Hand-over after the visit to the machine-tool dealer.

They sell from a catalogue to small metalworking shops and want 200 a year of one product: a fibre laser cutting machine for both sheet and tube. Their customers cannot pay for, or house, two lasers.

**Work**
- Sheet of 3000 x 1500 mm, up to 500 kg on the table. The next sheet is loaded while the last is cut; changing over takes 20 s at most. Loading height up to 850 mm.
- Round tube of 25 to 200 mm, in 6 m lengths of up to 150 kg.
- Laser power 1.5 kW. Rapid moves of 90 m/min, acceleration 0.6 g. Cuts placed within 0.1 mm over a metre.
- Two shifts a day among sparks, slag and metal dust.

**Place**
- Floor space 8.5 x 5.5 m with all controls, not counting the way for tube in and out. Plain concrete floor, no foundation; 7 tonnes at most.
- Every section must pass the door of a 40-foot container, 2340 mm wide.
- The machine stands open, in a laser-guarded room that the shop provides.

**Connections**
- 380 V three-phase, 12 kW.
- The shop's fume fan has two hoses for 160 mm pipe. Its chiller has 16 mm hoses for the laser source. Air, oxygen and nitrogen are piped in. Fan and chiller have their own supply.

**Safety**
- Electrical equipment to IEC 60204-1, with a lockable isolator and an emergency stop within reach wherever people load, operate or unload.

**Price**
- Catalogue price about 95,000 euros, so the works cost must stay under 55,000 with the laser source. The dealer says this decides the sale.

# The design

**1. What has to be carried and moved**

- Table: 500 kg of sheet on a pallet of about 245 kg. If only four of six wheels touch, each carries 745 × 9.81 / 4 = 1.8 kN.
- Tube: 150 kg over 6 m, held at both ends and once between. The middle support takes up to five eighths, 920 N.
- Gantry: about 345 kg with its carriage, an estimate to be weighed, at 0.6 g.

**2. One cutting head for sheet and tube**

A separate tube head needs another beam, carriage and beam path. The cost limit rules that out. A tube line inside the bed would block the sheets. So the tube lies along the left side, its axis 1580 mm from the bed's middle, and the gantry beam reaches over it. The carriage travels 2462 mm and takes the nozzle 80 mm past that axis. The price is that sheet and tube are never cut together.

**3. Swapping sheets without a lift**

Two pallets run at fixed heights, slat tips at 740 and 565 mm. A lifting table would bring both to one height, but needs a lift for 745 kg. Instead the head gets 312 mm of vertical travel, enough to go 12 mm below the lower tips.

One 10B chain swaps both pallets: its upper run pulls one, its lower run the other. The upper pallet's cross tubes pass 45 mm above the lower tips. A full 500 kg steel sheet is 14 mm thick, which leaves 31 mm. Wheel axles screw into blind bushes, so none stands out over the lower sheet.

**4. A bed that is also the fume duct**

Each side wall is a welded steel box, 220 mm wide, with 15 mm sides and a 20 mm top. It carries rail and rack, and draws fume through four ports with air-worked shutters, so the fan pulls only where the head cuts. Separate ducts would add width, and the container door leaves only 31 mm. Five cross beams join the walls. Ten levelling screws stand on the plain floor.

**5. A beam that overhangs its left foot**

The feet stand 2050 mm apart; the beam is 2762 mm long. It is a four-cell 6063 extrusion of about 100 kg. A steel box with 6 mm walls weighs the same and is stiffer, but needs seats and flanges welded on. The die gives bolting lips, rail step and pads at once, and 550 m a year pays for it. A 70 kg carriage bends it at mid-span by 690 × 2050³ / (48 × 69,000 × 7.3×10⁷) = 0.025 mm.

**6. Drives: what is needed and what is there**

Six drives on five axes use the same 750 W servo, each with a 7:1 reducer, which cuts the variety bought. A 30-tooth pinion moves 200 mm a turn, so 3500 rpm gives 100 m/min and 8.36 N m gives 1.78 kN after gear losses.

| Axis | Needed | Available |
|---|---|---|
| Gantry, left drive, carriage over the tube | about 260 kg × 5.9 = 1.53 kN | 1.78 kN peak |
| Carriage | (70 + 15) × 5.9 = 0.50 kN | 1.78 kN peak |
| Tube feed, full tube | about (220 + 150 + 15) kg × 5.9 = 2.3 kN | 1.78 kN peak, so 0.47 g |
| Head, vertical | about 10 kg, 100 N | 720 N, braked |
| Rear chuck with tube | about 4 kg m² to 83 rpm in 0.3 s = 116 N m | 92 N m rated, 320 peak |
| Tube support, 200 mm tube | 920 N and its own weight | 400 N m / 0.30 m = 1.3 kN |
| Pallets | 1500 kg × 9.81 × 0.03 = 440 N | 3.9 kN |

The gantry's four size 25 blocks carry under 1 kN each on average, far below their rating of about 26 kN. The carriage has a smaller reducer; its drive's torque limit must be set to that reducer's rating. The pallet gearmotor is generous and could be trimmed for cost.

**7. Tube held on both sides of the cut**

The front chuck has roller jaws, so tube slides through. The rear chuck grips with self-locking wedges and feeds over 4540 mm. Both are bought, for 20 to 220 mm. A waisted roller on a powered arm carries the tube between them and folds to let the feed saddle pass. The front chuck stands on peel shims with 0.05 mm leaves, to line it up with the rear one.

**8. Sparks, cables and stopping**

- Bellows cover the horizontal rails and racks; the beam rack's teeth stay open to the rear. A pump oils the gantry through a 12-outlet distributor, whose fine tubes aren't in the model yet, for two-shift work.
- Energy chains serve gantry, carriage, head and feed. The laser fibre runs unbroken through the first three at radii of 215, 162 and 219 mm, against its limit of 100.
- The cabinet stands free on castors, closed and cooled. Three conduits cross the floor; water and gas enter apart from the electrics.
- Emergency stops sit on cabinet, console, chuck housing and exchange frame. Each shuts off the beam, brakes the drives, then drops two contactors after 0.5 s.

**9. Making 200 a year without press tools**

- Frames: S235 tube, bar and laser-cut plate, welded in jigs. Rail seats carry 0.3 mm of stock and are ground after welding, because weld heat moves them.
- Covers: 2 mm DC01, laser cut, bent or rolled, powder coated. Large covers are split into sections.
- Long grey panels on the exchange frame have two round holes in the middle and 7.5 mm end slots, which take up the spread of a 2557 mm hole distance.
- Carriage and head slide: 6061 plate, milled.
- Wheels, axles and gears: C45, turned or hobbed.
- Bought: rails, racks, servos, reducers, chucks, head, source, chains and bellows.

**10. Assembly and service**

1. Weld the bed, grind and drill its seats; fit shutters, chutes, covers and doors.
2. Bolt on the exchange frame with the lower pallet in it; fit the upper pallet, chain and slats.
3. Tie on the tube bed, fit its support, rails and saddle, and line up the chucks.
4. Fit gantry rails, feet, drives and beam, then carriage and head.
5. Close the bellows, lay the chains with cables and fibre, then fit carriage cover, console and cabinet.

Each rack drive lifts out with its pinion after four screws, once the feed's hood, or the carriage's cover and chain shelf, are off. Slats lift out loose. Scrap trays roll out to the right; the second comes right out only when the cabinet is rolled aside.

**11. Check against the brief**

| Target | Verdict |
|---|---|
| Sheet 3000 x 1500 | Met: the nozzle passes each end by 20 mm, 8 mm to the limit switch, and each side by at least 52 mm |
| 500 kg table load | To be load tested; a wheel carries up to 1.8 kN |
| Change in 20 s | About 17 s; to be tested |
| Loading height 850 mm | Met: 740 mm at most |
| Tube 25–200 mm, 6 m, 150 kg | Sizes met, with the limits below; 150 kg to be tested |
| 1.5 kW laser | Met: 1500 W source |
| 90 m/min | Met by gantry and carriage, 100 m/min; missed by the tube feed, 60 m/min, whose speed limit must rise to 90; its gearing allows that, its buffers must be checked |
| 0.6 g | To be tested; on estimated masses gantry and carriage reach it, and the feed with a full tube misses it at 0.47 g; it needs a servo of at least 2.3 / 1.78 × 8.36 = 10.8 N m peak, more if rotor or saddle is heavier, that also turns 90,000 / 200 × 7 = 3150 rpm, with reducer and 12 kW worked out again |
| 0.1 mm over a metre | To be tested |
| Two shifts | To be tested |
| 8.5 x 5.5 m | Met: 7.64 x 4.98 m, console swung forward |
| Plain floor, 7 t | Mass met: 6 t; floor not shown: the levelling screws of bed and exchange frame stand on bare 17 mm tips, so their pressure on the concrete must be worked out and steel pads put under them |
| Container door | Met: bed 2309 mm wide with beam, chain arm, cable trough, console with its bracket, and scrap trays off |
| 12 kW | About 10.9 kW rated while cutting, before losses; to be measured; the 230 V units also need a neutral, which the buyer must confirm |
| Fume, water and gas connections | Met for sheet; tube fume is not yet drawn off; the cutting head's two water hoses run from the media panel, but the buyer must be asked whether the chiller can feed them too |
| IEC 60204-1, stops, isolator | Built in, save for a stop where tube is loaded and a second on the exchange frame, whose only one is 1.8 m across from its right side; both must be added; to be tested |
| Works cost 55,000 euros | Not costed; every part must be priced before release; served by the shared head, common servo and welded frames |

Trade-offs I accept, save where something must change:

- The first piece off a full 6 m tube is at least 0.9 m long, and the last 0.56 m is scrap. Whether that suits the shops is still to be asked of the dealer.
- Tube is threaded in from the front, which needs free floor there. A roller stand must carry it until both chucks hold it, and the cut lengths as they come out there, or up to 150 kg can drop. The stand needs its own emergency stop, as the one on the chuck housing faces the gantry.
- Tube cutting has no fume port. People would breathe that fume, so the slag tray needs a shuttered port into the bed's left duct, and the tube's open front end, where the jet blows fume out of the bore, a hood piped to the same duct; the draw of both is to be measured.
- Behind the two fume pipes, fourteen 45 mm holes leave 22,300 mm² in all; the flow needs measuring.
- At the front end of its travel the gantry clears the chuck housing by 17 mm, and the carriage clears it by 14 mm when it cuts tube. At the last cut the gantry also comes within 61 mm of the rear chuck. Each of these gaps can crush an arm: to reach the 120 mm of ISO 13854, front chuck and housing must move 106 mm forward on a longer tube bed, and the control must hold the rear chuck 59 mm further back, which makes the last scrap 0.62 m.
- The exchange frame's rear cover has round holes 1500 mm apart; a few may not line up, so the outer ones must become slots.
- The guarded room's door switch must still be wired into the safety relay. Whoever loads sheet during a cut stands in that room with the open beam, so the shop must be asked for a laser guard between bed and exchange frame. A swap also drives loaded pallets at them at 0.3 m/s; the light barrier that must stop it isn't in the model yet.

**12. The machine can still hurt someone**

The model that follows has none of the tube-side changes named above, nor the exchange frame's second stop and light barrier. All of them hold up its release, the quicker feed too: until it is in, tube stays short of the brief.

design.py (build123d, millimetres) builds the pieces and their assembly, and ends with product, the parts list, where each made piece names the folder of its shop programs. Part 1 of 6:

FILE: design.py
"""Open gantry fibre laser cutter for 3000 x 1500 sheet, with two exchange pallets and a tube unit."""

import math
from collections import defaultdict
from contextlib import contextmanager

from build123d import *

# x runs across the bed, y along it from the doors, z up. Pieces that stand at one height only keep it.

SKIN, BEND_R = 2, 2  # sheet of all covers, and its inside radius on the brake
CLEAR = {3: 3.4, 4: 4.5, 5: 5.5, 6: 6.6, 8: 9, 10: 11, 12: 13.5, 20: 22}
PITCH = {3: 0.5, 4: 0.7, 5: 0.8, 6: 1, 8: 1.25, 10: 1.5, 12: 1.75, 16: 2, 20: 2.5}
SLIP, PRESS, RING_FIT = 0.06, 0.04, 0.016  # on diameter: play of a slip fit, interference of a hub, and of a bearing's ring
GRIND, SEAT_PLAY = 0.3, 2  # stock on the guides' seats, which are ground in line after welding, and how much wider they are on each side
SINK = {5: (10, 5.5), 6: (11, 7), 8: (14, 9)}  # counterbores: across, deep
SWITCH_THREAD, WASHER_T, LOCK_WASHER_T, CLINCH_HOLE = (12, 1), {8: 1.6, 10: 2}, 2.5, 5.4

# Travel of each axis from where it stands, buffer to buffer. The nozzle passes the sheet's ends by 20, the tube's axis by 80 and the lower slats by 12.
Y_RANGE, X_RANGE, Z_RANGE, FOCUS_RANGE = (-915, 2125), (-1700, 762), (-312, 0), (-12, 12)
FEED_RANGE, JAW_RANGE, SUPPORT_RANGE = (-1540, 3000), (-15, 85), (-56, 5)
SWAP, SHUTTER_STROKE, LOCK_STROKE, ARM_SWING = 3465, 250, 30, (-60, 15)  # the console stays 130 clear of the gantry
LIMIT, Z_LIMIT, CREEP = 12, 4, 300  # how far before its buffer an axis trips its limit switch, and a pallet its slow-down switch
TUBE_WORK_Y = -670  # the gantry's place for cutting tube, next to the chuck housing

# Bed: two welded box walls that double as fume ducts, joined by five cross beams
BED_MID, WALL_L, WALL_IN, WALL_W = 2230, 3940, 900, 220
WALL_Z, SEAT_Z, WALL_T, TOP_T, RIB_T = 100, 710, 15, 20, 8
WALL_HALF, WALL_TOP = WALL_L / 2 - WALL_T, SEAT_Z + GRIND
BAY = 930
STATIONS = [k * BAY for k in range(-2, 3)]
ZONES = [(k + 0.5) * BAY for k in range(-2, 2)]
CROSS, CROSS_Z = (150, 200, 10), 230  # box sections are (wide, high, wall)
FOOT, FOOT_L, FOOT_X, FOOT_Y = (160, 100, 8), 200, 1030, 315
KICK, KICK_Y, KICK_Z = (80, 80, 4), 280, 60
RUNNER, RUNNER_L, RUNNER_HALF = (40, 60, 5), 1880, 373
TRAY_L, TRAY_W, TRAY_Z, TRAY_T = 1700, 676, (12, 90), 3
TRAY_OUT = 1525  # the second tray then meets a castor of the cabinet, and comes right out when that is rolled aside
TRAY_WHEEL, TRAY_WHEELS_X, HANDLE_X, HANDLE_Z, HANDLE_T = (62, 22), (-760, 760), 1185, 70, 6
CHUTE_L, CHUTE_W, CHUTE_DROP = 1640, 380, 95
SPIGOT, SPIGOT_L, SPIGOTS_X, DUCT_WAY = (160, 4), 70, (-130, 130), (180, 275)  # the way for a hose: across, and high
SHIELD_RUN, SHIELD_L, HOSE_BEND = [(-205, 102), (-205, 130), (0, 150), (0, 166)], 770, 50
BATTEN, BATTEN_L, BATTEN_Z = 25, 3900, (262, 490)
TRACK, TRACK_Y, TRACK_Z, TRACK_REST = (50, 15), (400, 4200, 7100), (380, 555), (25, 20)
PORT_Y, PORT_L, PORT_Z, PORT_H = -200, 230, 255, 110
SHUTTER_L, SHUTTER_H, SHUTTER_T, GUIDE, GUIDE_L, REBATE, GUIDE_PLAY = 260, 140, 3, (10, 25), 450, 3.5, (0.2, 1.2)
POST_Y, POST_T, POST_W, POST_TOP = 410, 15, 600, 680
LOCK_Y, LOCK_X, BUFFER_X, PALLET_SWITCH_X = POST_Y + 35, 16, 130, -60
CREEP_GAP, SWITCH_BRACKET, SWITCH_BRACKET_Z = 5, (110, 40, 8), 335
VALVES_AT, PUMP_AT, JUNCTION_AT, ISLAND_AT, MEDIA_AT = (-220, 390), (225, 500), (650, 240), (-620, 240), (-370, 240)
BOX_EARS, MEDIA_EARS = 162, 62  # of junction box and valve island, and of the panel for gas and water
TIE, TIE_X, TIE_HOLES, TIE_PAD = (80, 15), 260, (-20, 20), (30, 12)

# Covers of the bed
SIDE_X = WALL_IN + WALL_W + BATTEN
CORNER_W, CORNER_L, CORNER_Z, CORNER_R = SIDE_X + SKIN - WALL_IN, 260, (110, 820), (70, 100)
CORNER_POCKET, HATCH = 70, (170, 215, 675)  # room for the closed bellows; the hatch: wide, from, to
LUG, LUG_Z, LUG_Y, LUG_HOLES = (50, 50, 8), (200, 660), 228, (250, 610)
SIDE_HOLES = [s * (WALL_L / 4 + v) for s in (-1, 1) for v in (-855, -285, 285, 855)]
PANEL_Y, PANEL_Z, PANEL_R = 95, (233, 652), 55
FRONT_Y, FRONT_Z, FRONT_R, FRONT_END_T = (50, 335), (135, 715), (30, 70), 3
DOOR_X, DOOR_Z, DOOR_GAP, HINGE_Z, PULL_AT = 840, (180, 635), 4, (250, 565), (-36, 410)
HINGE_IN, DOOR_POST = 4.5, (40, 30, 3)  # from the door's edge and its back to the pin; the post between the doors

RAILS = {25: dict(w=23, h=22, screw=6, sink=(11, 9), block=(48, 84, 40), holes=(35, 35), thread=8),
         20: dict(w=20, h=17.5, screw=5, sink=(9.5, 8.5), block=(44, 77.5, 30), holes=(32, 36), thread=6)}
RAIL_PITCH, RACK_PITCH, RACK, PINION_D = 240, 125, 24, 63.66  # module 2 helical, 30 teeth: 200 a turn
MESH = 32 + RACK / 2  # pinion axis to the rack's middle
BLOCK_H, DECK_T = 40, 20
Y_RAIL_L, Y_RACK_L, LONG_RAIL_L, LONG_RACK_L, Z_RAIL_L = 3720, 1880, 2760, 2520, 600  # the racks have 282 and 378 teeth, so they butt in pitch
Y_RAIL_X, Y_PINION_X = 55, 125  # from the wall's inner face
BUFFER_D, BUFFER_L, STOP, STOP_Z = 30, 40, (50, 25), 760
CAM, SWITCH_L, SWITCH_GAP = (20, 20, 60), 80, 3
CAM_SWITCH, Z_SWITCH_GAP = CAM[1] + SWITCH_GAP, 1.2  # the faces over their seats; aluminium is sensed at a third of the range

# Servos and reducers; a key is (wide, its top from the axis)
SERVOS = {750: dict(frame=80, length=110, pilot=70, shaft=(19, 35), pcd=90, rotor=49),
          400: dict(frame=60, length=126, pilot=50, shaft=(14, 30), pcd=70, rotor=29)}
REDUCERS = {90: dict(length=105, body=76, pilot=80, shaft=20, key=(6, 12.5), pcd=100, screw=6),
            60: dict(length=95, body=52, pilot=50, shaft=16, key=(5, 10), pcd=70, screw=5)}
RATIO, SHAFT_L, KEY = 7, 70, REDUCERS[90]["key"]
# Each reducer stands on a plate that slides toward the teeth, and comes out with its pinion from the motor's side
DRIVE_PLATES = {90: dict(size=(88, 132), slots=(26, 55), screw=8), 60: dict(size=(64, 108), slots=(18, 46), screw=6)}
DRIVE_PLATE_T, MESH_SET, PINION_WAY = 12, 1, 72

# Gantry; y counts from the fascia
GANTRY_Y = 1560
GFOOT_X, GFOOT_HALF, GFOOT_Y, GFOOT_T = WALL_IN + Y_PINION_X, 127, (-35, 432), 10
DECK_Z, GROUND_T = SEAT_Z + BLOCK_H, DECK_T - GRIND  # sole and cap are ground parallel after welding
Y_BLOCKS, Y_MOTOR, Y_SWITCH = (15, 345), 362, (70, 350)
BEAM_X, BEAM_Y, BEAM_Z, BEAM_LIP = (-1588, 1174), (90, 270), (875, 1085), (28, 15)
BEAM_MID = sum(BEAM_X) / 2
BEAM_BOLTS = [(x, y) for x in (-80, 80) for y in (75, 284)]
BEAM_STEP = (112, 1026)  # the front rail lies back, to leave room for deep pleats
BEAM_END_HOLES = [(98, 884), (263, 884), (120, 1077), (263, 1077)]
X_RAIL_Y, X_RAIL_Z, X_RACK_X, X_CAM_Z, X_CAM_W = 146, 1055, -284, 1080, 30
FASCIA_Z, FASCIA_L, FASCIA_HOLES, FASCIA_SCREW_Z = (866, 1003), 1339, (-500, 0, 500), 1016
CAP_Y, CAP_Z, CAP_R, CAP_T, CAP_W = 330, (826, 1200), 35, 6, 42
LEFT_RIM_Z, RIGHT_RIM_Z = (794, 1162), (FASCIA_Z[0], 880)  # where its legs end, in front and behind
X_TRAY_Y, X_TRAY_Z, X_TRAY_L, X_TRAY_MIDS = (348, 500), (1108, 1150), 1379, (-900, 480)
X_BRACKETS, X_BRACKET_Z, X_BRACKET_T = [m + v for m in X_TRAY_MIDS for v in (-400, 400)], 1040, 4
X_BRACKET_HOLES, X_BRACKET_JOG = (-15, 15), (352, 1070)
ARM_HOLES, ARM_T, LEDGE_T, OILER_AT, OILER_EARS = [(320, 790), (375, 790)], 8, 5, (800, 930), 38
Y_TRAY_X, Y_TRAY_Z, Y_TRAY_Y = (SIDE_X + 2 * SKIN, 1300), 205, (640, 2410, 4100)
TAIL_L, TAIL_RIM, STAY_W, STAY_T = 800, 225, 60, 5  # behind the trough a low tail on a stay carries the chain's loop

# Energy chains: wide, high, outer radius, length of the fixed and the moving run
Y_CHAIN, Y_CHAIN_AT = (125, 62, 232, 1360, 1128), (1222.5, 3788, 439)
X_CHAIN, X_CHAIN_AT = (120, 50, 168, 602, 900), (-702, 412, 1278)
Z_CHAIN, Z_CHAIN_AT = (90, 38, 225, 310, 250), (105, 77, 1720)
FEED_CHAIN, FEED_CHAIN_AT = (100, 50, 192, 1160, 1560), (55, 4860, 434)
CHAIN_WALL, CHAIN_END = 1.5, 25
FIBRE_D, FIBRE_R = 8, 100  # the delivery fibre, and its least bend radius

# Bellows: the depth of their pleats. A pleat opens to 1.7 times that, and closes to 2.5.
Y_PLEAT, X_PLEAT, FEED_PLEAT, PLEAT_OPEN, CLOTH = 34, 45, 22, 1.7, 1
Y_BELLOWS = (118, 815)  # half the width, and the top

# Carriage; its saddle reaches right so that the cover can ride over the left cap to the tube
COVER_W, COVER_Y, COVER_Z = 230, (-248, 520), (875, 1522, 1555)
COVER_SCREWS = [(y, z + v) for y in (-55, -35) for z in (1022, 1406) for v in (-10, 10)]
LID_Z, LID_T = (1151, 1514), 3
LID_SCREWS = [(x, z) for x in (15, 215) for z in (1166, 1499)]
SADDLE_X, SADDLE_Y, SADDLE_Z = (132, 392), (BEAM_STEP[0] - BLOCK_H - DECK_T, 200), BEAM_Z[1] + BLOCK_H
SADDLE_TAIL = (280, 344)  # the corner of the wing that carries the drive
X_BLOCKS, X_MOTOR, X_SWITCH = (176, 348), (185, 302), (260, 288)
SADDLE_EDGE_SCREWS, WEB_TOP_SCREWS, WEB_FRONT_SCREWS = (150, 245, 310, 375), (190, 248), (1075, 1110)
WEB_X, WEB_Y, WEB_Z, WEB_TAIL = (166, 226), (-10, 165), (1008, 1391), (266, 1210)
WEB_POCKET = (202, 1, 1198)  # the left bellows close into it: its floor, front and top
WEB_MID = (WEB_POCKET[0] + WEB_X[1]) / 2
BASE_SCREWS, RIB_SCREWS = [(176, z) for z in (1230, 1365)], [(WEB_MID, z) for z in (1045, 1140, 1350)]
SHELF_SCREWS, X_BUFFER_AT, X_BUFFER_L = [(196, 70), (196, 140)], (150, 1135), 20
Z_BASE_Z, Z_WEB_Y, Z_PAD_Y, Z_PAD_HALF, Z_RIB_Y, Z_RIB_W = (878, 1495), -25, -35, 32, -65, 42
Z_RAIL_X, Z_RAIL_MID, Z_BLOCKS = (27, 203), 1190, (1270, 1440)
SLIDE_Y, SLIDE_Z, SLIDE_STEP, SLIDE_EARTH = (-110, -95), (1030, 1520), (140, 1140), (40, 1350)
SCREW_X, SCREW_Y, LEAD, NUT_D = 115, -60, 10, 28
NUT_Z, NUT_BLOCK_Z, BF_Z, BK_Z, SUPPORT_HOLES = (1215, 1272), (1222, 1262), (878, 898), (1277, 1302), 23
NUT_BLOCK_SCREWS = [(SCREW_X + x, z) for x in (-22, 22) for z in (1231, 1241)][::3]
COUPLING_Z, MOTOR_PLATE_Z = (1322, 1362), (1366, 1378)
Z_SWITCHES = {"z switch": (65, 1470), "z limit": (65, SLIDE_Z[1] + Z_RANGE[0] + Z_LIMIT)}  # the slide's top edge uncovers them
NOZZLE, LENS_Z, HEAD_HALF, HEAD_Z = (40, -170, 865), 1020, 35, (300, 380, 485)  # tops of the body, the socket and the fibre's plug
HEAD_SCREWS = [(x, z) for x in (88, 112) for z in (1060, 1180)]
SHELF_T, CHAIN_ANGLE, SHELF_SLOT = 5, (45, 80, 6), 209

# Pallets; z counts from the tips of the teeth
PALLET_L, PALLET_Y, PALLET_Z = 3060, 1995, (740, 565)
PALLET_SIDE, PALLET_X, PALLET_SIDE_Z = (50, 100, 5), 810, -125
PALLET_CROSS, PALLET_CROSS_Y, PALLET_CROSS_Z = (60, 40, 4), (-1500, -900, -300, 300, 900, 1500), -110
SLAT_L, SLAT_H, SLAT_T, SLATS, SLAT_PITCH, TOOTH, SLAT_NOTCH = 1560, 70, 3, 48, 64, (30, 24), (6, 8)
COMB_X, WHEELS_Y, AXLE_Z, WHEEL_D = (-760, 0, 760), (-1250, 0, 1250), -155, 60
DOG, DOG_Y, DOG_PINS_Y, HANGER = 15, (1470, 1570), 1548, (30, 50, 80)
WHEEL_Z, AXLE_THREAD, BUSH, BUSH_Z = (1, 14, 36), (-26, 8), (20.5, 26.9), (-51, 10)  # from the side tube's face
AXLE_FLATS, AXLE_HEXAGON, BUSH_MOUTH, BUSH_HOLE = 24, 8, 6, 46
CLIP, CLIP_GROOVE = 1.75, (49.5, 1.85)  # DIN 472 for a bore of 47
ROLLER_X, ROLLER_Z, IDLER_Y, SPROCKET_TEETH, LINK, LINKS = 860, 494, 3330, 12, 15.875, 496  # chain 10B
SPROCKETS_Y = (IDLER_Y, IDLER_Y + LINK * (LINKS - SPROCKET_TEETH) / 2)
SPROCKET_R = LINK / 2 / math.sin(math.pi / SPROCKET_TEETH)
CHAIN_GUIDE, CHAIN_GUIDE_Z, CHAIN_GUIDE_Y = (50, 8), (451.5, 513), (3400, 4200, 7100)

# Exchange frame
EX_Y, EX_TUBE, EX_LEVELS, EX_FEET = (4460, 7375), (40, 80, 5), (140, 360, 515), (5300, 6150, 7060)
EX_L, EX_X, EX_COVER_Z, EX_STRIPE_Z = EX_Y[1] - EX_Y[0], WALL_IN + EX_TUBE[0] / 2, (80, 557), (260, 415)
TIE_Z = EX_LEVELS[0] + EX_TUBE[1] / 2 + TIE_PAD[1]
EX_HOLES = [s * EX_L / 4 + v for s in (-1, 1) for v in (-550, 550)]
EX_SLOT_L = 7.5  # the panel's two end slots, which lie under the screws' heads
EX_REAR_HOLES, EX_REAR_POSTS = (-750, 0, 750), (-805, -450, 0, 450, 805)
GEAR_PLATE_X, GEAR_PLATE_T, GEAR_PCD, GEAR_CENTRES, TAKE_UP = 800, 10, 95, 63, 16
GEAR_PLATE_TOP, SPROCKET_GUARD_SCREWS = 60, (-30, 120)
OVERRUN_X, STOP_BOX_Z, STOP_BOX_EARS = -822, 625, 44

# Tube unit; x counts from the chuck line
TUBE_X, TUBE_Z, STOCK, STOCK_Y = -1580, 680, (50, 2), 139
TB_BEAM, TB_X, TB_Z, TB_Y, TB_END_T = (100, 200, 8), 235, 300, (400, 6888), 10
TB_TOP, TB_BOTTOM = TB_Z + TB_BEAM[1] / 2, TB_Z - TB_BEAM[1] / 2
TB_CROSS, TB_CROSS_Y = (100, 40, 5), (450, 750, 1330, 2800, 3550, 4700, 5600, 6490)
TB_SEAT, TB_SEAT_Y, TB_RAIL_X, TB_PINION = (100, 15), 3800, 262, (155, 3250)
TB_SEAT_Z = TB_TOP + TB_SEAT[1] - GRIND
TB_FEET, TB_FOOT_X, TB_PAD = (490, 1915, 3325, 4740, 6800), 245, (80, 60, 6)
TB_BATTEN, TB_BATTEN_L, TB_BATTEN_Z = (30, 20), 1400, 350
TB_HALF, TB_COVER_Z, TB_COVER_L, TB_MID, TB_COVER_HOLES = 317, (160, 430), 1606, 3599, (-600, 0, 600)
TB_CAP_L, TB_CAP_R, TB_STRIPE_Z, TB_FLANGE = 75, 60, (205, 412), 18
TB_CAP_W = {-1: 55, 1: TB_FLANGE}  # at the front and at the back
FEED_BELLOWS_X, FEED_BELLOWS_TOP = (230, 68), 470  # middle, and half the width
TB_TIES, TB_PAN_Y, TB_STOP_X, TB_STOP = (1, 3), (2750, 6440), -137, 40
SLAG_HALF, SLAG_Y, SLAG_TOP = 112, (680, 1440), 320
ROOF_HALF, ROOF_Z, ROOF_END = 75, (500, 545), 900  # over the front chuck's drive
HOUSING_Y, HOUSING_HALF, HOUSING_TOP, HOUSING_R, HOUSING_BORE = (388, 628), 289, 950, 90, 250
HOUSING_SCREWS, HOUSING_STOP = [(s * x, z) for s in (-1, 1) for x, z in ((200, 505), (200, 835))], (-170, 915)
BOX_Y, BOX_TOP, BOX_RECESS, BOX_FAN = (6562, 6900), 810, (210, 720, 6760), (6740, 610)
BOX_SCREWS = [(x, z) for x in (-120, 120) for z in (260, 360)]
SLED_Y, SLED_HALF, SLED_BLOCKS, SLED_SCREWS, SLED_SWITCH = (2952, 3438), 288, (3080, 3393), (3050, 3200, 3340), (-200, 3330)
SLED_Z, SLED_NOSE, SLED_NOSE_Y = TB_SEAT_Z + BLOCK_H, (80, 60, 4), (2570, 3050)
GUARD_SCREWS = [(x, SLED_Z + DECK_T / 2) for x in (-40, 40)]
HOOD_Y, HOOD_TOP, HOOD_R, ARCH_R, ARCH_T = 3100, (925, 800), 70, (194, 218), 10

# Chucks; z runs along the tube from the pedestal's face toward the doors
PEDESTAL_Y, PEDESTAL_T, PEDESTAL_BORE, BEARING_SEAT = (609, 3016), 20, 296, 3  # y and z count from the floor of the bearing's seat
PEDESTAL_BACK = PEDESTAL_T - BEARING_SEAT
PAD, PAD_Y, SHIM_T = (100, 15), (436, 604), 1  # the front pedestal is shimmed and screwed down in line with the rear chuck
PEDESTAL_SCREWS = [(x, y) for x in (-30, 30) for y in (460, 580)]
RING, RING_W, RING_PCD = (230, 288, 292, 350), 35, (258, 324)
MODULE, GEAR_TEETH, PINION_TEETH, GEAR_W, BACKLASH = 3, 126, 21, 20, 0.06
GEAR_BORE, GEAR_SPIGOT = 240, 4  # bearing and chuck are centred in it
PINION_ANGLE = [teeth * 360 / GEAR_TEETH for teeth in (94.5, 75.5)]
PINION_HUB, SET_SCREW_Z = (45, 3), 18
CENTRES = MODULE * (GEAR_TEETH + PINION_TEETH) / 2
CHUCK_D, CHUCK_Z, CHUCK_PCD, CHUCK_SEAT = 380, (55, 195), 340, 95
PIVOT, LIFT_L, LIFT_ANGLE, LEVER_L, LEVER_ANGLE = (1880, 350), 351, 49.1, 70, -62
CONE, LIFT_HALF, LIFT_T = (70, 190, 96, 123.5), 124, 12  # cone: waist, rim, slope's length, length
HUB, AXLE_HOLE, CONE_BORE = (40, 6), 22, 20.5
LIFT_BASE_Y, LIFT_BASE_T, LIFT_ANCHOR = (1450, 2020), 12, 1540
LIFT_STROKE, LIFT_BODY, LIFT_MOTOR_X = (-68, 7), (56, 45, 225), -70  # the servo cylinder: across, to the end of its gear case, and to its front
BEARER_W, BEARERS_Y, BEARER_HOLES = 40, (1500, 1990), (-148, 148)
LIFT_SCREWS = [(x, y) for x in BEARER_HOLES for y in BEARERS_Y]
CYLINDERS = {"shutter": (25, SHUTTER_STROKE, 26), "lock": (32, LOCK_STROKE, 20)}  # bore, stroke, axis over the foot

# Console and its arm
ARM_PIVOT, ARM_Z, ARM_TUBE, ARM_BLOCK, CONSOLE_X = (1205, 370), 272, (60, 60, 5), 70, 1607
KNUCKLE_Z, KNUCKLE_L, ELBOW, ELBOW_LAP, POST_TOP_Z = (231, 311), 70, (122, 108), 35, 700
STOP_PIN, STOP_PIN_L, STOP_PIN_R, STOP_PIN_DEEP, GROOVE_DEEP = 8, 28, 27, 20, 6
KNUCKLE_BORE, KNUCKLE_SINK, SOCKET = 24, (38, 17), (25, 80, 90)
BRACKET_T, BRACKET_Z, ARM_INLET = 12, (115, 228), (18, 30, 62)  # the cables' holes, and how far along the tube
BRACKET_SCREWS = [(ARM_PIVOT[1] + y, z) for y in (-55, 55) for z in (135, 205)]
CONSOLE_HALF, DESK_Y, DESK_Z, CONSOLE_TOP, TILT = 202, (280, 495), (758, 818), 1180, 17
SCREEN, SCREEN_AT = (306, 243), 232
BUTTONS, CONSOLE_STOP = [(x, s) for x in (-106, 0, 106) for s in (35, 76)][:-1], (106, 76)
USB_PORTS = [(162, 35), (162, 66)]

# Cabinet; y counts from its front
CABINET_AT, CAB_HALF, CAB_Y, CAB_Z, CAB_R = (2740, 1290), 335, (3, 972), (86, 240, 1380, 1520), 128
CORE_HALF, CORE_Z, OPENING, GASKET = 300, 122, (225, 335, 1355), (10, 10.5)
CAB_HOOD_HALF, CAB_HOOD_Y, CAB_HOOD_TOP, CAB_HOOD_R = 248, (-8, 983), 1640, 150
CAB_DOOR_Z, CAB_HINGE_Z, CAB_PULL, CAB_KEY, CAB_STOP = (313, 1378), (570, 1130), (200, 845), (124, 1419), (190, 1419)
CAB_SIDE_SCREWS, CAB_SILL_Z = [(45, z) for z in (510, 1115)], CAB_Z[2] + 2
CASTORS, CAB_FLOOR_T, CAB_SWING = [(x, y) for x in (-175, 175) for y in (70, 905)], 12, 110
SOURCE_SCREWS = [(x, y) for x in (-208, 208) for y in (220, 740)]  # all inside the cabinet
PLATE_Y, PLATE_HALF, PLATE_Z, PLATE_T, BAR, BAR_Z = 400, 220, (500, 1320), 4, (12, 30), (520, 1300)
STIFFENER, STIFFENER_X, EARTH_BAR_Z, EARTH_BAR_HOLES, STUD_L = (40, 20, 2), 130, 1303, 75, 14
DIN_SIZES = {"Breaker": (54, 85, 75), "Line filter": (45, 100, 110), "Contactor": (45, 80, 90), "Drive breaker": (54, 85, 75),
             "Safety relay": (22.5, 99, 112), "Control breaker": (18, 85, 75), "Power supply": (40, 124, 117), "Inverter": (68, 128, 130)}
DIN_Z, DUCTS_Z, DRIVES_Z, BOARDS_Z, PC_Z = 1225, (1135, 895, 680), 1018, 790, 590
DRIVES_X, RELAY_X, TERMINAL_X = [54 * (k - 3.5) for k in range(8)], -110, 105
BOARD, BOARD_HOLES, STANDOFF = (160, 100, 1.6), [(x, y) for x in (-75, 0, 75) for y in (-45, 45)], 10
BOARD_PLUGS = ((-62, -34), (22, -34), (0, 34))  # supply, inputs, outputs
COOLER, COOLER_Z, BULKHEAD_Z = (300, 550, 160), 993, 290
WATER_PANEL, WATER_PANEL_X, ISOLATOR, ISOLATOR_AT = (80, 40), -170, 48, (-215, 1250)
COOLER_SCREWS = [(x, COOLER_Z + z) for x in (-130, 130) for z in (-225, 225)]

X, Y, Z = Vector(1, 0, 0), Vector(0, 1, 0), Vector(0, 0, 1)
CUT = Mode.SUBTRACT


# ---------------------------------------------------------------- sketches

def outline(*points):
    """A face through corners (u, v), or (u, v, radius) where one is rounded."""
    corners, spans = [Vector(*p[:2]) for p in points], []
    for k, here in enumerate(corners):
        radius = points[k][2] if len(points[k]) > 2 else 0
        back, on = (corners[k - 1] - here).normalized(), (corners[(k + 1) % len(corners)] - here).normalized()
        half = math.radians(back.get_angle(on)) / 2
        leg = radius / math.tan(half)
        crown = here + (back + on).normalized() * (radius / math.sin(half) - radius) if radius else None
        spans.append((here + back * leg, crown, here + on * leg))
    edges = []
    for (start, crown, end), following in zip(spans, spans[1:] + spans[:1]):
        if crown is not None:
            edges.append(Edge.make_three_point_arc(start, crown, end))
        if (following[0] - end).length > 1e-6:
            edges.append(Edge.make_line(end, following[0]))
    face = Face(Wire(edges))
    return face if face.normal_at().Z > 0 else -face


def rect(u0, u1, v0, v1, r=0):
    return outline((u0, v0, r), (u1, v0, r), (u1, v1, r), (u0, v1, r))


def pad(w, h, u=0, v=0, r=0):
    return rect(u - w / 2, u + w / 2, v - h / 2, v + h / 2, r)


def disc(d, u=0, v=0):
    return Face(Wire.make_circle(d / 2, Plane((u, v, 0))))


def inset(points, depth):
    """An open run of corners, moved to its left."""
    run = [Vector(*p[:2]) for p in points]
    lefts = [Z.cross((b - a).normalized()) for a, b in zip(run, run[1:])]
    pairs = zip(lefts[:1] + lefts, lefts + lefts[-1:])
    return [tuple(p + (a + b) * (depth / (1 + a.dot(b))))[:2] for p, (a, b) in zip(run, pairs)]


def strip(*points, t=SKIN):
    """The section of bent sheet that lies left of a run of corners; a third number is the run's own radius there."""
    near, far = [p[:2] for p in points], inset(points, t)
    for k in range(1, len(points) - 1):
        a, b, c = (Vector(*p[:2]) for p in points[k - 1:k + 2])
        left = (b - a).cross(c - b).Z > 0
        radius = points[k][2] if len(points[k]) > 2 else max(BEND_R, t) + t * left
        near[k], far[k] = (*near[k], radius), (*far[k], radius + (-t if left else t))
    return outline(*near, *far[::-1])


def hollow(size, u=0, v=0):
    """A square or rectangular tube's section."""
    w, h, wall = size
    return pad(w, h, u, v, 2 * wall) - pad(w - 2 * wall, h - 2 * wall, u, v, wall)


def angle(size):
    w, h, wall = size
    return outline((0, 0), (w, 0), (w, wall), (wall, wall), (wall, h), (0, h))


def sketch(axis, at, *faces):
    """Faces laid across an axis and facing along it. Across x, u and v are y and z; across y, x and z; across z, x and y."""
    plane = Plane.YZ.offset(at) if axis == X else Plane.XZ.offset(-at) if axis == Y else Plane.XY.offset(at)
    laid = [plane.location * f for face in faces for f in face.faces()]
    return [f if f.normal_at().dot(axis) > 0 else -f for f in laid]


def holes(axis, at, depth, d, points):
    extrude(sketch(axis, at, *(disc(d, *p) for p in points)), depth, mode=CUT)


def half_section(*points):
    """A turned piece's half section, from (radius, z)."""
    return sketch(Y, 0, outline(*points))


def polar(radius, degrees):
    return radius * math.cos(math.radians(degrees)), radius * math.sin(math.radians(degrees))


def circle_of(pcd, count, first=0):
    return [polar(pcd / 2, first + 360 * k / count) for k in range(count)]


def corners(du, dv=None, u=0, v=0):
    return [(u + a * du, v + b * (du if dv is None else dv)) for a in (-1, 1) for b in (-1, 1)]


def row(count, pitch, middle=0):
    return [middle + (k - (count - 1) / 2) * pitch for k in range(count)]


def rail_holes(length, middle=0):
    return row(5, RAIL_PITCH / 2, middle) if length == Z_RAIL_L else row(int(length / RAIL_PITCH) + 1, RAIL_PITCH, middle)


def rack_holes(length, middle=0):
    return row(round(length / RACK_PITCH), RACK_PITCH, middle)


def block_holes(size, u, v, along_u=False):
    across, along = RAILS[size]["holes"]
    return corners(*((along / 2, across / 2) if along_u else (across / 2, along / 2)), u, v)


def chain_holes(chain, moving):
    """Where a chain's end is screwed down: along the run from the loop's centre, and across."""
    return [(chain[3 + moving] - CHAIN_END, s * chain[0] / 4) for s in (-1, 1)]


def cams(switch, travel):
    """The middles of an axis' two cams, which its switch meets LIMIT before the buffers."""
    return [switch + end + way * (CAM[2] / 2 - LIMIT) for end, way in zip(travel, (-1, 1))]


def gear_outline(teeth):
    """Involute teeth of 20 degrees, the first one on +u."""
    pitch = MODULE * teeth / 2
    base, root, tip = pitch * math.cos(math.radians(20)), pitch - 1.25 * MODULE, pitch + MODULE
    involute = lambda r: math.tan(math.acos(min(base / r, 1))) - math.acos(min(base / r, 1))
    half = lambda r: math.degrees((math.pi * MODULE / 2 - BACKLASH) / (2 * pitch) + involute(pitch) - involute(r))
    foot = max(base, root)
    radii, edges = (foot, (foot + tip) / 2, tip), []
    for k in range(teeth):
        at = lambda r, side, n=0: Vector(*polar(r, 360 * (k + n) / teeth + side * half(r)))
        edges += [Edge.make_three_point_arc(*(at(r, -1) for r in radii)), Edge.make_line(at(tip, -1), at(tip, 1)),
                  Edge.make_three_point_arc(*(at(r, 1) for r in radii[::-1])), Edge.make_line(at(root, 1), at(root, -1, 1))]
        if foot > root:
            edges += [Edge.make_line(at(root, -1), at(foot, -1)), Edge.make_line(at(foot, 1), at(root, 1))]
    return Face(Wire(edges))


# ---------------------------------------------------------------- bed
# A wall's pieces have x from its inner face and y from its middle.

SHUTTER_FOOT = PORT_Y - SHUTTER_L / 2 + SHUTTER_T + 2 * SHUTTER_STROKE + 31  # the cylinder's screws, from the zone's middle
Y_RACKS = (-Y_RACK_L / 2, Y_RACK_L / 2)
LEVELS = [z + PALLET_CROSS_Z for z in PALLET_Z]  # where the pallets meet buffer, lock and switch
REAR_UNITS = {"Junction box": (JUNCTION_AT, BOX_EARS), "Valve island": (ISLAND_AT, BOX_EARS), "Media panel": (MEDIA_AT, MEDIA_EARS)}


def cylinder_ears(kind):
    return CYLINDERS[kind][0] / 2 + 14


def make_wall_sole():
    with BuildPart() as part:
        extrude(sketch(Z, WALL_Z, rect(0, WALL_W, -WALL_HALF, WALL_HALF)), WALL_T)
    return part.part


def make_wall_inner_plate():
    with BuildPart() as part:
        extrude(sketch(X, 0, rect(-WALL_HALF, WALL_HALF, WALL_Z + WALL_T, WALL_TOP - TOP_T)), WALL_T)
        # a fume port to each zone, and one into each end beam
        ports = [pad(PORT_L, PORT_H, y + PORT_Y, PORT_Z, 20) for y in ZONES]
        extrude(sketch(X, 0, *ports, *(pad(110, 150, y, CROSS_Z, 20) for y in STATIONS[::4])), WALL_T, mode=CUT)
        holes(X, 0, WALL_T, 6, [(y + SHUTTER_FOOT, PORT_Z + s * cylinder_ears("shutter")) for y in ZONES for s in (-1, 1)])
        holes(X, 0, WALL_T, 16, [(SPROCKETS_Y[0] - BED_MID, ROLLER_Z)])
    return part.part


def make_wall_outer_plate():
    with BuildPart() as part:
        extrude(sketch(X, WALL_W - WALL_T, rect(-WALL_HALF, WALL_HALF, WALL_Z + WALL_T, WALL_TOP - TOP_T)), WALL_T)
    return part.part


def make_wall_rib():
    with BuildPart() as part:
        extrude(sketch(Y, -RIB_T / 2, rect(WALL_T, WALL_W - WALL_T, WALL_Z + WALL_T, WALL_TOP - TOP_T)), RIB_T)
        extrude(sketch(Y, -RIB_T / 2, *(pad(130, 220, WALL_W / 2, z, 40) for z in (270, 530))), RIB_T, mode=CUT)
    return part.part


def seats(rail, rack):
    """From where to where the seats of a rail and a rack reach."""
    return [(x - wide / 2 - SEAT_PLAY, x + wide / 2 + SEAT_PLAY) for x, wide in ((rail, RAILS[25]["w"]), (rack, RACK))]


WALL_SEATS, FEED_SEATS = seats(Y_RAIL_X, Y_PINION_X + MESH), seats(TB_RAIL_X - TB_X, TB_PINION[0] + MESH - TB_X)


def make_wall_top():
    # No mill takes its length, so the seats are ground and then drilled in a jig
    bottom = WALL_TOP - TOP_T
    with BuildPart() as part:
        extrude(sketch(Z, bottom, rect(0, WALL_W, -WALL_HALF, WALL_HALF)), TOP_T)
        extrude(sketch(Z, SEAT_Z, *(rect(*xs, -WALL_HALF, WALL_HALF) for xs in WALL_SEATS)), GRIND, mode=CUT)
        holes(Z, bottom, TOP_T, 6, [(Y_RAIL_X, y) for y in rail_holes(Y_RAIL_L)])
        holes(Z, bottom, TOP_T, 6, [(Y_PINION_X + MESH, y) for middle in Y_RACKS for y in rack_holes(Y_RACK_L, middle)])
    return part.part


def make_wall_end():
    with BuildPart() as part:
        extrude(sketch(Y, -WALL_T / 2, rect(0, WALL_W, WALL_Z, SEAT_Z)), WALL_T)
    return part.part


def make_batten():
    with BuildPart() as part:
        extrude(sketch(Y, -BATTEN_L / 2, pad(BATTEN, BATTEN)), BATTEN_L)
        holes(X, -BATTEN / 2, BATTEN, 6, [(y, 0) for y in SIDE_HOLES])
    return part.part


def make_cover_lug():
    with BuildPart() as part:
        extrude(sketch(Z, LUG_Z[0] - sum(LUG_Z) / 2, angle(LUG)), LUG_Z[1] - LUG_Z[0])
        holes(X, 0, LUG[2], 8, [(CORNER_L - LUG_Y, z - sum(LUG_Z) / 2) for z in LUG_HOLES])
    return part.part


def make_cross_beam():
    with BuildPart() as part:
        extrude(sketch(X, -WALL_IN, hollow(CROSS)), 2 * WALL_IN)
    return part.part


def make_outlet_beam():
    """The rear cross beam, through which the fume leaves both walls."""
    with BuildPart() as part:
        add(make_cross_beam())
        holes(Y, CROSS[0] / 2 - CROSS[2], CROSS[2], 45, [(x + u, v) for x in SPIGOTS_X for u, v in [(0, 0), *circle_of(106, 6)]])
        holes(Y, CROSS[0] / 2 - CROSS[2], CROSS[2], 6, [(x + s * ears, z - CROSS_Z) for (x, z), ears in REAR_UNITS.values() for s in (-1, 1)])
    return part.part


def make_fume_spigot():
    with BuildPart() as part:
        extrude(sketch(Y, 0, disc(SPIGOT[0]) - disc(SPIGOT[0] - 2 * SPIGOT[1])), SPIGOT_L)
    return part.part


def make_bed_foot():
    with BuildPart() as part:
        extrude(sketch(X, -FOOT_L / 2, hollow(FOOT, 0, FOOT[1] / 2)), FOOT_L)
        holes(Z, 0, FOOT[2], CLEAR[20], [(0, 0)])  # for the jack screw that levels it
    return part.part


def make_tie_foot():
    with BuildPart() as part:
        add(make_bed_foot())
        holes(Y, FOOT[0] / 2 - FOOT[2], FOOT[2], 8, [(x, FOOT[1] / 2) for x in (-50, 50)])
    return part.part


def make_kick_bar():
    with BuildPart() as part:
        extrude(sketch(X, -WALL_IN - 20, hollow(KICK)), 2 * WALL_IN + 40)
    return part.part


def make_tray_runner():
    """Guides a tray's wheels, and roofs them."""
    with BuildPart() as part:
        extrude(sketch(X, -RUNNER_L / 2, angle(RUNNER)), RUNNER_L)
    return part.part


def make_scrap_tray():
    half, (bottom, top) = TRAY_W / 2, TRAY_Z
    with BuildPart() as part:
        extrude(sketch(X, -TRAY_L / 2, strip((-half, top), (-half, bottom), (half, bottom), (half, top), t=TRAY_T)), TRAY_L)
        holes(Y, -half, TRAY_W, CLEAR[8], [(x, TRAY_WHEEL[0] / 2) for x in TRAY_WHEELS_X])
    return part.part


def make_scrap_tray_end():
    half, (bottom, top) = TRAY_W / 2, TRAY_Z
    with BuildPart() as part:
        extrude(sketch(X, -TRAY_T / 2, outline((-half, top), (-half, bottom, 2 * TRAY_T), (half, bottom, 2 * TRAY_T), (half, top))), TRAY_T)
    return part.part


def make_tray_handle():
    """Reaches out under the side cover."""
    root, shoulder, half, bar = TRAY_L / 2 + TRAY_T, RUNNER_L / 2, TRAY_W / 2, 25
    side = [(root, half), (shoulder, half, 5), (shoulder, RUNNER_HALF + 5, 3), (shoulder + bar, RUNNER_HALF + 5, 10), (HANDLE_X, 110, 30)]
    window = [(root + bar, half - bar, 10), (shoulder + 2 * bar, half - bar, 20), (HANDLE_X - bar, 95, 20)]
    both = lambda run: outline(*run, *((x, -y, *r) for x, y, *r in run[::-1]))
    with BuildPart() as part:
        extrude(sketch(Z, HANDLE_Z, both(side) - both(window)), HANDLE_T)
    return part.part


def make_slag_chute():
    crown = CROSS[0] / 2
    with BuildPart() as part:
        extrude(sketch(X, -CHUTE_L / 2, strip((-CHUTE_W / 2, -CHUTE_DROP), (-crown, 0), (crown, 0), (CHUTE_W / 2, -CHUTE_DROP), t=3)), CHUTE_L)
    return part.part


def make_hose_shield():
    """Keeps the sparks off the hoses that run along a wall; y counts from the zone's middle."""
    with BuildPart() as part:
        extrude(sketch(Y, -SHIELD_L / 2, strip(*SHIELD_RUN)), SHIELD_L)
        slope = Plane((SHIELD_RUN[2][0], 0, SHIELD_RUN[2][1]), (SHIELD_RUN[2][0] - SHIELD_RUN[1][0], 0, SHIELD_RUN[2][1] - SHIELD_RUN[1][1]),
                      (SHIELD_RUN[1][1] - SHIELD_RUN[2][1], 0, SHIELD_RUN[2][0] - SHIELD_RUN[1][0]))
        extrude(slope.location * pad(50, 50, -38, SHUTTER_FOOT + 20 + HOSE_BEND + 6, 8), SKIN + 1, both=True, mode=CUT)  # for the shutter's hose
    return part.part


def make_track_rest():
    """Carries the exchange track's end; y counts from the joint."""
    with BuildPart() as part:
        extrude(sketch(Y, -80, pad(*TRACK_REST, 0, -TRACK_REST[1] / 2)), 120)
    return part.part


def make_bed_track():
    with BuildPart() as part:
        extrude(sketch(Y, 0, pad(*TRACK)), TRACK_Y[1] - TRACK_Y[0])
    return part.part


def make_bed_chain_guide():
    with BuildPart() as part:
        extrude(sketch(Y, 0, pad(*CHAIN_GUIDE)), CHAIN_GUIDE_Y[1] - CHAIN_GUIDE_Y[0])
    return part.part


def make_shutter_guide():
    """Its back lies on the wall at x = 0; the rebate is at the top."""
    with BuildPart() as part:
        extrude(sketch(Y, -GUIDE_L / 2, rect(-GUIDE[0], 0, -15, GUIDE[1] - 15)), GUIDE_L)
        extrude(sketch(Y, -GUIDE_L / 2, rect(-REBATE, 0, 0, GUIDE[1] - 15)), GUIDE_L, mode=CUT)
    return part.part


def make_shutter():
    front = -SHUTTER_L / 2
    with BuildPart() as part:
        extrude(sketch(X, -SHUTTER_T, rect(front + 12, -front, -SHUTTER_H / 2, SHUTTER_H / 2, 3)), SHUTTER_T)
        extrude(sketch(Z, -20, strip((-42, front), (0, front), (0, front + 20), t=SHUTTER_T)), 40)  # lug for the rod
        holes(Y, front, SHUTTER_T, CLEAR[8], [(0.2 - CYLINDERS["shutter"][2], 0)])
    return part.part


def make_lock_post():
    bottom = CROSS_Z + CROSS[1] / 2
    with BuildPart() as part:
        extrude(sketch(Y, 0, outline((-POST_W / 2, bottom), (POST_W / 2, bottom), (POST_W / 2, POST_TOP, 20), (-POST_W / 2, POST_TOP, 20))), POST_T)
        holes(Y, 0, POST_T, 8, [(x, z) for x in (-BUFFER_X, BUFFER_X) for z in LEVELS])
        holes(Y, 0, POST_T, SWITCH_THREAD[0], [(PALLET_SWITCH_X, z) for z in LEVELS])
        holes(Y, 0, POST_T, 6, [(LOCK_X + LOCK_STROKE + 16, z + s * cylinder_ears("lock")) for z in LEVELS for s in (-1, 1)])
        holes(Y, 0, POST_T, 6, [(x + s * 58, z) for x, z in (VALVES_AT, PUMP_AT) for s in (-1, 1)])
    return part.part


def make_stop_block():
    with BuildPart() as part:
        extrude(sketch(Z, WALL_TOP, pad(*STOP)), STOP_Z + BUFFER_D / 2 - WALL_TOP)
        holes(Y, -STOP[1] / 2, STOP[1], 8, [(0, STOP_Z)])
    return part.part


def make_switch_cam():
    with BuildPart() as part:
        extrude(sketch(Y, -CAM[2] / 2, pad(*CAM[:2], 0, CAM[1] / 2)), CAM[2])
    return part.part


def make_switch_bracket():
    """Holds a slow-down switch under the lower pallet's side tube."""
    long, wide, thick = SWITCH_BRACKET
    with BuildPart() as part:
        extrude(sketch(Z, SWITCH_BRACKET_Z, pad(long, wide, WALL_IN - PALLET_X - long / 2)), thick)
        holes(Z, SWITCH_BRACKET_Z, thick, SWITCH_THREAD[0], [(0, 0)])
    return part.part


def make_exchange_tie():
    length = EX_Y[0] + EX_TUBE[0] - BED_MID - STATIONS[-1] - CROSS[0] / 2
    with BuildPart() as part:
        extrude(sketch(Y, -length, pad(*TIE, 0, TIE[1] / 2)), length)
        holes(Z, 0, TIE[1], CLEAR[8], [(x, -EX_TUBE[0] / 2) for x in TIE_HOLES])
    return part.part


def make_tie_pad():
    with BuildPart() as part:
        extrude(sketch(X, -TIE[0] / 2, pad(*TIE_PAD, 0, TIE_PAD[1] / 2)), TIE[0])
        holes(Z, 0, TIE_PAD[1], 8, [(x, 0) for x in TIE_HOLES])
    return part.part


# ---------------------------------------------------------------- covers of the bed

CORNER_RUN = [(CORNER_L, CORNER_Z[1]), (0, CORNER_Z[1], CORNER_R[1]), (0, CORNER_Z[0], CORNER_R[0]), (CORNER_L, CORNER_Z[0])]
FRONT_RUN = [(FRONT_Y[1], FRONT_Z[1]), (FRONT_Y[0], FRONT_Z[1], FRONT_R[1]), (FRONT_Y[0], FRONT_Z[0], FRONT_R[0]), (150, FRONT_Z[0])]
DOOR_MAGNETS = [(x, z) for x in (-8, 8) for z in HINGE_Z]
SECTION_HOLES = [(y - WALL_L / 4, z) for y in SIDE_HOLES[4:] for z in BATTEN_Z]


def make_corner_wrap():
    with BuildPart() as part:
        extrude(sketch(X, SKIN - CORNER_W / 2, strip(*CORNER_RUN)), CORNER_W - 2 * SKIN)
    return part.part


def make_hatch_corner_wrap():
    """The front left one has a knock-out hatch, which hangs by four bridges."""
    wide, bottom, top = HATCH
    seam = rect(-wide / 2, wide / 2, bottom, top, 8) - rect(SKIN - wide / 2, wide / 2 - SKIN, bottom + SKIN, top - SKIN, 8 - SKIN)
    with BuildPart() as part:
        add(make_corner_wrap())
        extrude(sketch(Y, 0, seam - [pad(CORNER_W, 6, 0, z) for z in (bottom + 60, top - 60)]), SKIN, mode=CUT)
    return part.part


def make_corner_cheek():
    with BuildPart() as part:
        extrude(sketch(X, -SKIN / 2, outline(*CORNER_RUN)), SKIN)
        holes(X, -SKIN / 2, SKIN, CLEAR[8], [(LUG_Y, z) for z in LUG_HOLES])
    return part.part


def make_vented_cheek():
    with BuildPart() as part:
        add(make_corner_cheek())
        extrude(sketch(X, -SKIN / 2, *(pad(18, 14, y, 168, 3) for y in row(5, 40, 145))), SKIN, mode=CUT)
    return part.part


def make_corner_back():
    with BuildPart() as part:
        extrude(sketch(Y, CORNER_L - CORNER_POCKET - SKIN, rect(SKIN - CORNER_W / 2, CORNER_W / 2 - SKIN, SEAT_Z + 1, CORNER_Z[1] - SKIN)), SKIN)
    return part.part


def make_side_cover():
    length = WALL_L / 2 - 1
    with BuildPart() as part:
        extrude(sketch(Y, -length / 2, strip((-22, CORNER_Z[0]), (SKIN, CORNER_Z[0]), (SKIN, SEAT_Z), (-22, SEAT_Z))), length)
        holes(X, 0, SKIN, CLEAR[6], SECTION_HOLES)
    return part.part


def make_console_side_cover():
    with BuildPart() as part:
        add(make_side_cover())
        holes(X, 0, SKIN, CLEAR[10], [(y - BED_MID + WALL_L / 4, z) for y, z in BRACKET_SCREWS])
    return part.part


def make_side_panel():
    """y counts from the middle of the bed."""
    end = BED_MID - PANEL_Y
    with BuildPart() as part:
        extrude(sketch(X, -SKIN / 2, outline((0.5, PANEL_Z[0]), (end, PANEL_Z[0], PANEL_R), (end, PANEL_Z[1], PANEL_R), (0.5, PANEL_Z[1]))), SKIN)
        holes(X, -SKIN / 2, SKIN, CLEAR[6], [(y, z) for y in SIDE_HOLES[4:] for z in BATTEN_Z])
    return part.part


def make_front_panel():
    half = WALL_IN - FRONT_END_T
    with BuildPart() as part:
        extrude(sketch(X, -half, strip(*FRONT_RUN)), 2 * half)
        extrude(sketch(Y, FRONT_Y[0], rect(-DOOR_X, DOOR_X, *DOOR_Z, 3)), SKIN, mode=CUT)
    return part.part


def make_front_panel_end():
    with BuildPart() as part:
        extrude(sketch(X, -FRONT_END_T / 2, outline(*FRONT_RUN[:3], (CORNER_L, FRONT_Z[0]), (CORNER_L, 640), (FRONT_Y[1], 690))), FRONT_END_T)
        holes(X, -FRONT_END_T / 2, FRONT_END_T, CLEAR[8], [(LUG_Y, z) for z in LUG_HOLES])
    return part.part


def make_door_post():
    """The doors shut against it, and it carries their magnets."""
    with BuildPart() as part:
        extrude(sketch(Z, DOOR_Z[0] - 12, hollow(DOOR_POST, 0, DOOR_POST[1] / 2)), DOOR_Z[1] - DOOR_Z[0] + 21)
        holes(Y, 0, DOOR_POST[2], 10.1, DOOR_MAGNETS)
    return part.part


def make_door():
    """x runs from the meeting edge to the hinge; z from the door's middle."""
    width, half = DOOR_X - DOOR_GAP - 1.5, (DOOR_Z[1] - DOOR_Z[0]) / 2 - 2
    with BuildPart() as part:
        extrude(sketch(Y, 0, rect(0, width, -half + 4, half - 4)), SKIN)
        extrude(sketch(X, 20, strip((16, half), (0, half), (0, -half), (16, -half))), width - 34)
    return part.part


def make_pull_door():
    with BuildPart() as part:
        add(make_door())
        extrude(sketch(Y, 0, pad(10, 80, -PULL_AT[0] - 1.5, 0, 2)), SKIN, mode=CUT)
    return part.part


def y_tray(y0, y1):
    """A length of the trough for the gantry's chain; x counts from its back, y from its front end."""
    width = Y_TRAY_X[1] - Y_TRAY_X[0]
    with BuildPart() as part:
        extrude(sketch(Y, 0.5, strip((0, 275), (0, Y_TRAY_Z), (width, Y_TRAY_Z), (width, 254))), y1 - y0 - 1)
        holes(X, 0, SKIN, CLEAR[6], [(BED_MID + y - y0, BATTEN_Z[0]) for y in SIDE_HOLES if y0 < BED_MID + y < y1])
    return part.part

def make_front_trough():
    middle, end = Y_CHAIN_AT[0] - Y_TRAY_X[0], Y_CHAIN_AT[1] - Y_CHAIN[3] - Y_TRAY_Y[0]
    with BuildPart() as part:
        add(y_tray(*Y_TRAY_Y[:2]))
        extrude(sketch(Z, Y_TRAY_Z, pad(128, 110, middle, end - 113, 6), pad(56, 100, middle + 38, end - 315, 6)), SKIN, mode=CUT)  # ways up for the cables and the fibre
    return part.part


def make_rear_trough():
    middle, (start, end) = Y_CHAIN_AT[0] - Y_TRAY_X[0], Y_TRAY_Y[1:]
    with BuildPart() as part:
        add(y_tray(start, end))
        holes(Z, Y_TRAY_Z, SKIN, CLEAR[5], [(middle + v, Y_CHAIN_AT[1] - u - start) for u, v in chain_holes(Y_CHAIN, False)])
    return part.part


def make_trough_tail():
    width = Y_TRAY_X[1] - Y_TRAY_X[0]
    with BuildPart() as part:
        extrude(sketch(Y, -0.5, strip((0, TAIL_RIM), (0, Y_TRAY_Z), (width, Y_TRAY_Z), (width, TAIL_RIM))), TAIL_L)
    return part.part


def make_trough_stay():
    """From a screw of the exchange frame's cover out under the trough's tail."""
    root = EX_X + EX_TUBE[0] / 2 + SKIN
    with BuildPart() as part:
        extrude(sketch(Y, -STAY_W / 2, strip((Y_TRAY_X[1] - 10, Y_TRAY_Z), (root, Y_TRAY_Z), (root, EX_LEVELS[0] - 40), t=STAY_T)), STAY_W)
        holes(X, root, STAY_T, CLEAR[5], [(0, EX_LEVELS[0])])
    return part.part


# ---------------------------------------------------------------- pallets and exchange frame

SLATS_Y = row(SLATS, SLAT_PITCH)
PALLET_OUT = PALLET_X + PALLET_SIDE[0] / 2


def make_pallet_side():
    with BuildPart() as part:
        extrude(sketch(Y, -PALLET_L / 2, hollow(PALLET_SIDE)), PALLET_L)
        holes(X, -PALLET_SIDE[0] / 2, PALLET_SIDE[0], math.ceil(BUSH[1]), [(y, AXLE_Z - PALLET_SIDE_Z) for y in WHEELS_Y])
    return part.part


def make_pallet_cross_tube():
    half = PALLET_X - PALLET_SIDE[0] / 2
    with BuildPart() as part:
        extrude(sketch(X, -half, hollow(PALLET_CROSS)), 2 * half)
    return part.part


def make_slat_comb():
    bottom = PALLET_CROSS_Z + PALLET_CROSS[1] / 2
    with BuildPart() as part:
        extrude(sketch(X, -SLAT_T / 2, rect(13 - PALLET_L / 2, PALLET_L / 2 - 13, bottom, -30)), SLAT_T)
        extrude(sketch(X, -SLAT_T / 2, *(rect(y - SLAT_T / 2 - 0.2, y + SLAT_T / 2 + 0.2, SLAT_NOTCH[1] - SLAT_H, -30) for y in SLATS_Y)), SLAT_T, mode=CUT)
    return part.part


def make_pallet_rim():
    with BuildPart() as part:
        extrude(sketch(Y, -3, rect(-SLAT_L / 2, SLAT_L / 2, PALLET_CROSS_Z + PALLET_CROSS[1] / 2, -10)), 6)
    return part.part


def make_slat():
    pitch, deep = TOOTH
    teeth = [p for x in row(SLAT_L // pitch, pitch) for p in ((x - pitch / 2 + 1, -deep), (x, 0), (x + pitch / 2 - 1, -deep))]
    with BuildPart() as part:
        extrude(sketch(Y, -SLAT_T / 2, outline((SLAT_L / 2, -deep), (SLAT_L / 2, -SLAT_H), (-SLAT_L / 2, -SLAT_H), (-SLAT_L / 2, -deep), *teeth)), SLAT_T)
        extrude(sketch(Y, -SLAT_T / 2, *(pad(*SLAT_NOTCH, x, SLAT_NOTCH[1] / 2 - SLAT_H) for x in COMB_X)), SLAT_T, mode=CUT)  # astride the combs
    return part.part


def make_lock_tongue():
    eye = LOCK_Y - PALLET_Y + PALLET_L / 2
    with BuildPart() as part:
        extrude(sketch(X, -4, outline((0, -18), (0, 18), (eye - 16, 18, 10), (eye - 16, -18, 10))), 8)
        extrude(sketch(X, -4, pad(13.6, 17, eye, 0, 6.5)), 8, mode=CUT)  # holds along the bed only
    return part.part


def make_chain_dog():
    """Takes the pins of the chain's attachment link; x counts from the side tube's outer face, y from the pallet's middle."""
    with BuildPart() as part:
        extrude(sketch(Y, DOG_Y[0], pad(DOG, DOG, DOG / 2, 0)), DOG_Y[1] - DOG_Y[0])
        holes(X, 0, DOG, 5.1, [(y, 0) for y in row(2, LINK, DOG_PINS_Y)])
    return part.part


def make_dog_hanger():
    """Brings the upper pallet's dog down to the chain's upper run."""
    wide, high, long = HANGER
    with BuildPart() as part:
        extrude(sketch(Y, PALLET_L / 2 - long, rect(-wide, 0, -high, 0)), long)
    return part.part


def wheel_blank():
    """z runs outward from the side tube's face. The bore, N7, takes a 6204 bearing."""
    with BuildPart() as part:
        tread, bore, seat, (back, flange, front) = WHEEL_D / 2, (47 - RING_FIT) / 2, BUSH_Z[1] + 14, WHEEL_Z
        revolve(half_section((24, back), (36, back), (36, flange), (tread, flange), (tread, front - 1), (tread - 1, front),
                             (20, front), (20, seat), (bore, seat), (bore, back + 0.5)), Axis.Z)
    return part.part


def make_pallet_wheel():
    with BuildPart() as part:
        add(wheel_blank())
        holes(Z, BUSH_Z[1] - CLIP_GROOVE[1], CLIP_GROOVE[1], CLIP_GROOVE[0], [(0, 0)])
    return part.part


def axle_blank():
    tail, head, r = AXLE_THREAD[0], BUSH_Z[1] + 14, 14  # M20 at the tail
    with BuildPart() as part:
        revolve(half_section((0, tail), (8.5, tail), (10, tail + 1.5), (10, head), (r, head), (r, head + 10), (0, head + 10)), Axis.Z)
    return part.part


def make_wheel_axle():
    """Screws into its bush from outside, so that nothing stands out over the lower pallet's sheet."""
    with BuildPart() as part:
        add(axle_blank())
        extrude(sketch(Z, part.part.bounding_box().max.Z, disc(30) - hexagon(AXLE_FLATS)), -AXLE_HEXAGON, mode=CUT)
    return part.part


def make_axle_bush():
    """Welded through the side tube, and tapped M20 for the axle."""
    with BuildPart() as part:
        extrude(sketch(Z, BUSH_Z[0], disc(BUSH[1])), BUSH_Z[1] - BUSH_Z[0])
        holes(Z, BUSH_Z[1], -BUSH_HOLE, 20, [(0, 0)])
        holes(Z, BUSH_Z[1], -BUSH_MOUTH, BUSH[0], [(0, 0)])
    return part.part


def make_exchange_rail():
    with BuildPart() as part:
        extrude(sketch(Y, -EX_L / 2, hollow(EX_TUBE)), EX_L)
        holes(X, EX_TUBE[0] / 2 - EX_TUBE[2], EX_TUBE[2], 5, [(y, 0) for y in EX_HOLES])
    return part.part


def exchange_post(below, above):
    with BuildPart() as part:
        extrude(sketch(Z, below + EX_TUBE[1] / 2, hollow(EX_TUBE)), above - below - EX_TUBE[1])
    return part.part


def make_lower_post():
    return exchange_post(*EX_LEVELS[:2])


def make_upper_post():
    return exchange_post(*EX_LEVELS[1:])


def make_rear_post():
    return exchange_post(*EX_LEVELS[::2])


def make_exchange_cross_tube():
    with BuildPart() as part:
        extrude(sketch(X, -WALL_IN, hollow(EX_TUBE)), 2 * WALL_IN)
        holes(Y, EX_TUBE[0] / 2 - EX_TUBE[2], EX_TUBE[2], 5, [(x, 0) for x in EX_REAR_HOLES])
    return part.part


def make_exchange_track():
    with BuildPart() as part:
        extrude(sketch(Y, 0.5, pad(*TRACK)), TRACK_Y[2] - TRACK_Y[1] - 0.5)
    return part.part


def make_exchange_chain_guide():
    with BuildPart() as part:
        extrude(sketch(Y, 0.5, pad(*CHAIN_GUIDE)), CHAIN_GUIDE_Y[2] - CHAIN_GUIDE_Y[1] - 0.5)
    return part.part


def make_gearmotor_plate():
    """y and z count from the sprocket's axis. The slots let the chain be tensioned."""
    slot = lambda wide, u, v: pad(wide + TAKE_UP, wide, u, v, wide / 2 - 0.5)
    with BuildPart() as part:
        extrude(sketch(X, 0, rect(-80, EX_Y[1] - EX_TUBE[0] - SPROCKETS_Y[1], -160, GEAR_PLATE_TOP)), GEAR_PLATE_T)
        holes(Z, GEAR_PLATE_TOP - 14, 14, 5, [(GEAR_PLATE_T / 2, y) for y in SPROCKET_GUARD_SCREWS])
        extrude(sketch(X, 0, slot(32, 0, 0), *(slot(10, *p) for p in circle_of(GEAR_PCD, 4, 45))), GEAR_PLATE_T, mode=CUT)
    return part.part


def make_sprocket_guard():
    """Roofs the chain from the track's end to the frame's back, and shuts the gap beside the track; placed as the plate under it."""
    front, back, top = TRACK_Y[2] + 2 - SPROCKETS_Y[1], EX_Y[1] - EX_TUBE[0] - 1 - SPROCKETS_Y[1], GEAR_PLATE_TOP + SKIN
    wide = WALL_IN - GEAR_PLATE_X - 1
    with BuildPart() as part:
        extrude(sketch(Z, GEAR_PLATE_TOP, rect(-6, wide, front + 5, back)), SKIN)
        extrude(sketch(X, GEAR_PLATE_T + 2, strip((front + 10, top), (front, top), (front, -55))), wide - TRACK[0] - GEAR_PLATE_T - 3)
        holes(Z, GEAR_PLATE_TOP, SKIN, CLEAR[5], [(GEAR_PLATE_T / 2, y) for y in SPROCKET_GUARD_SCREWS])
    return part.part
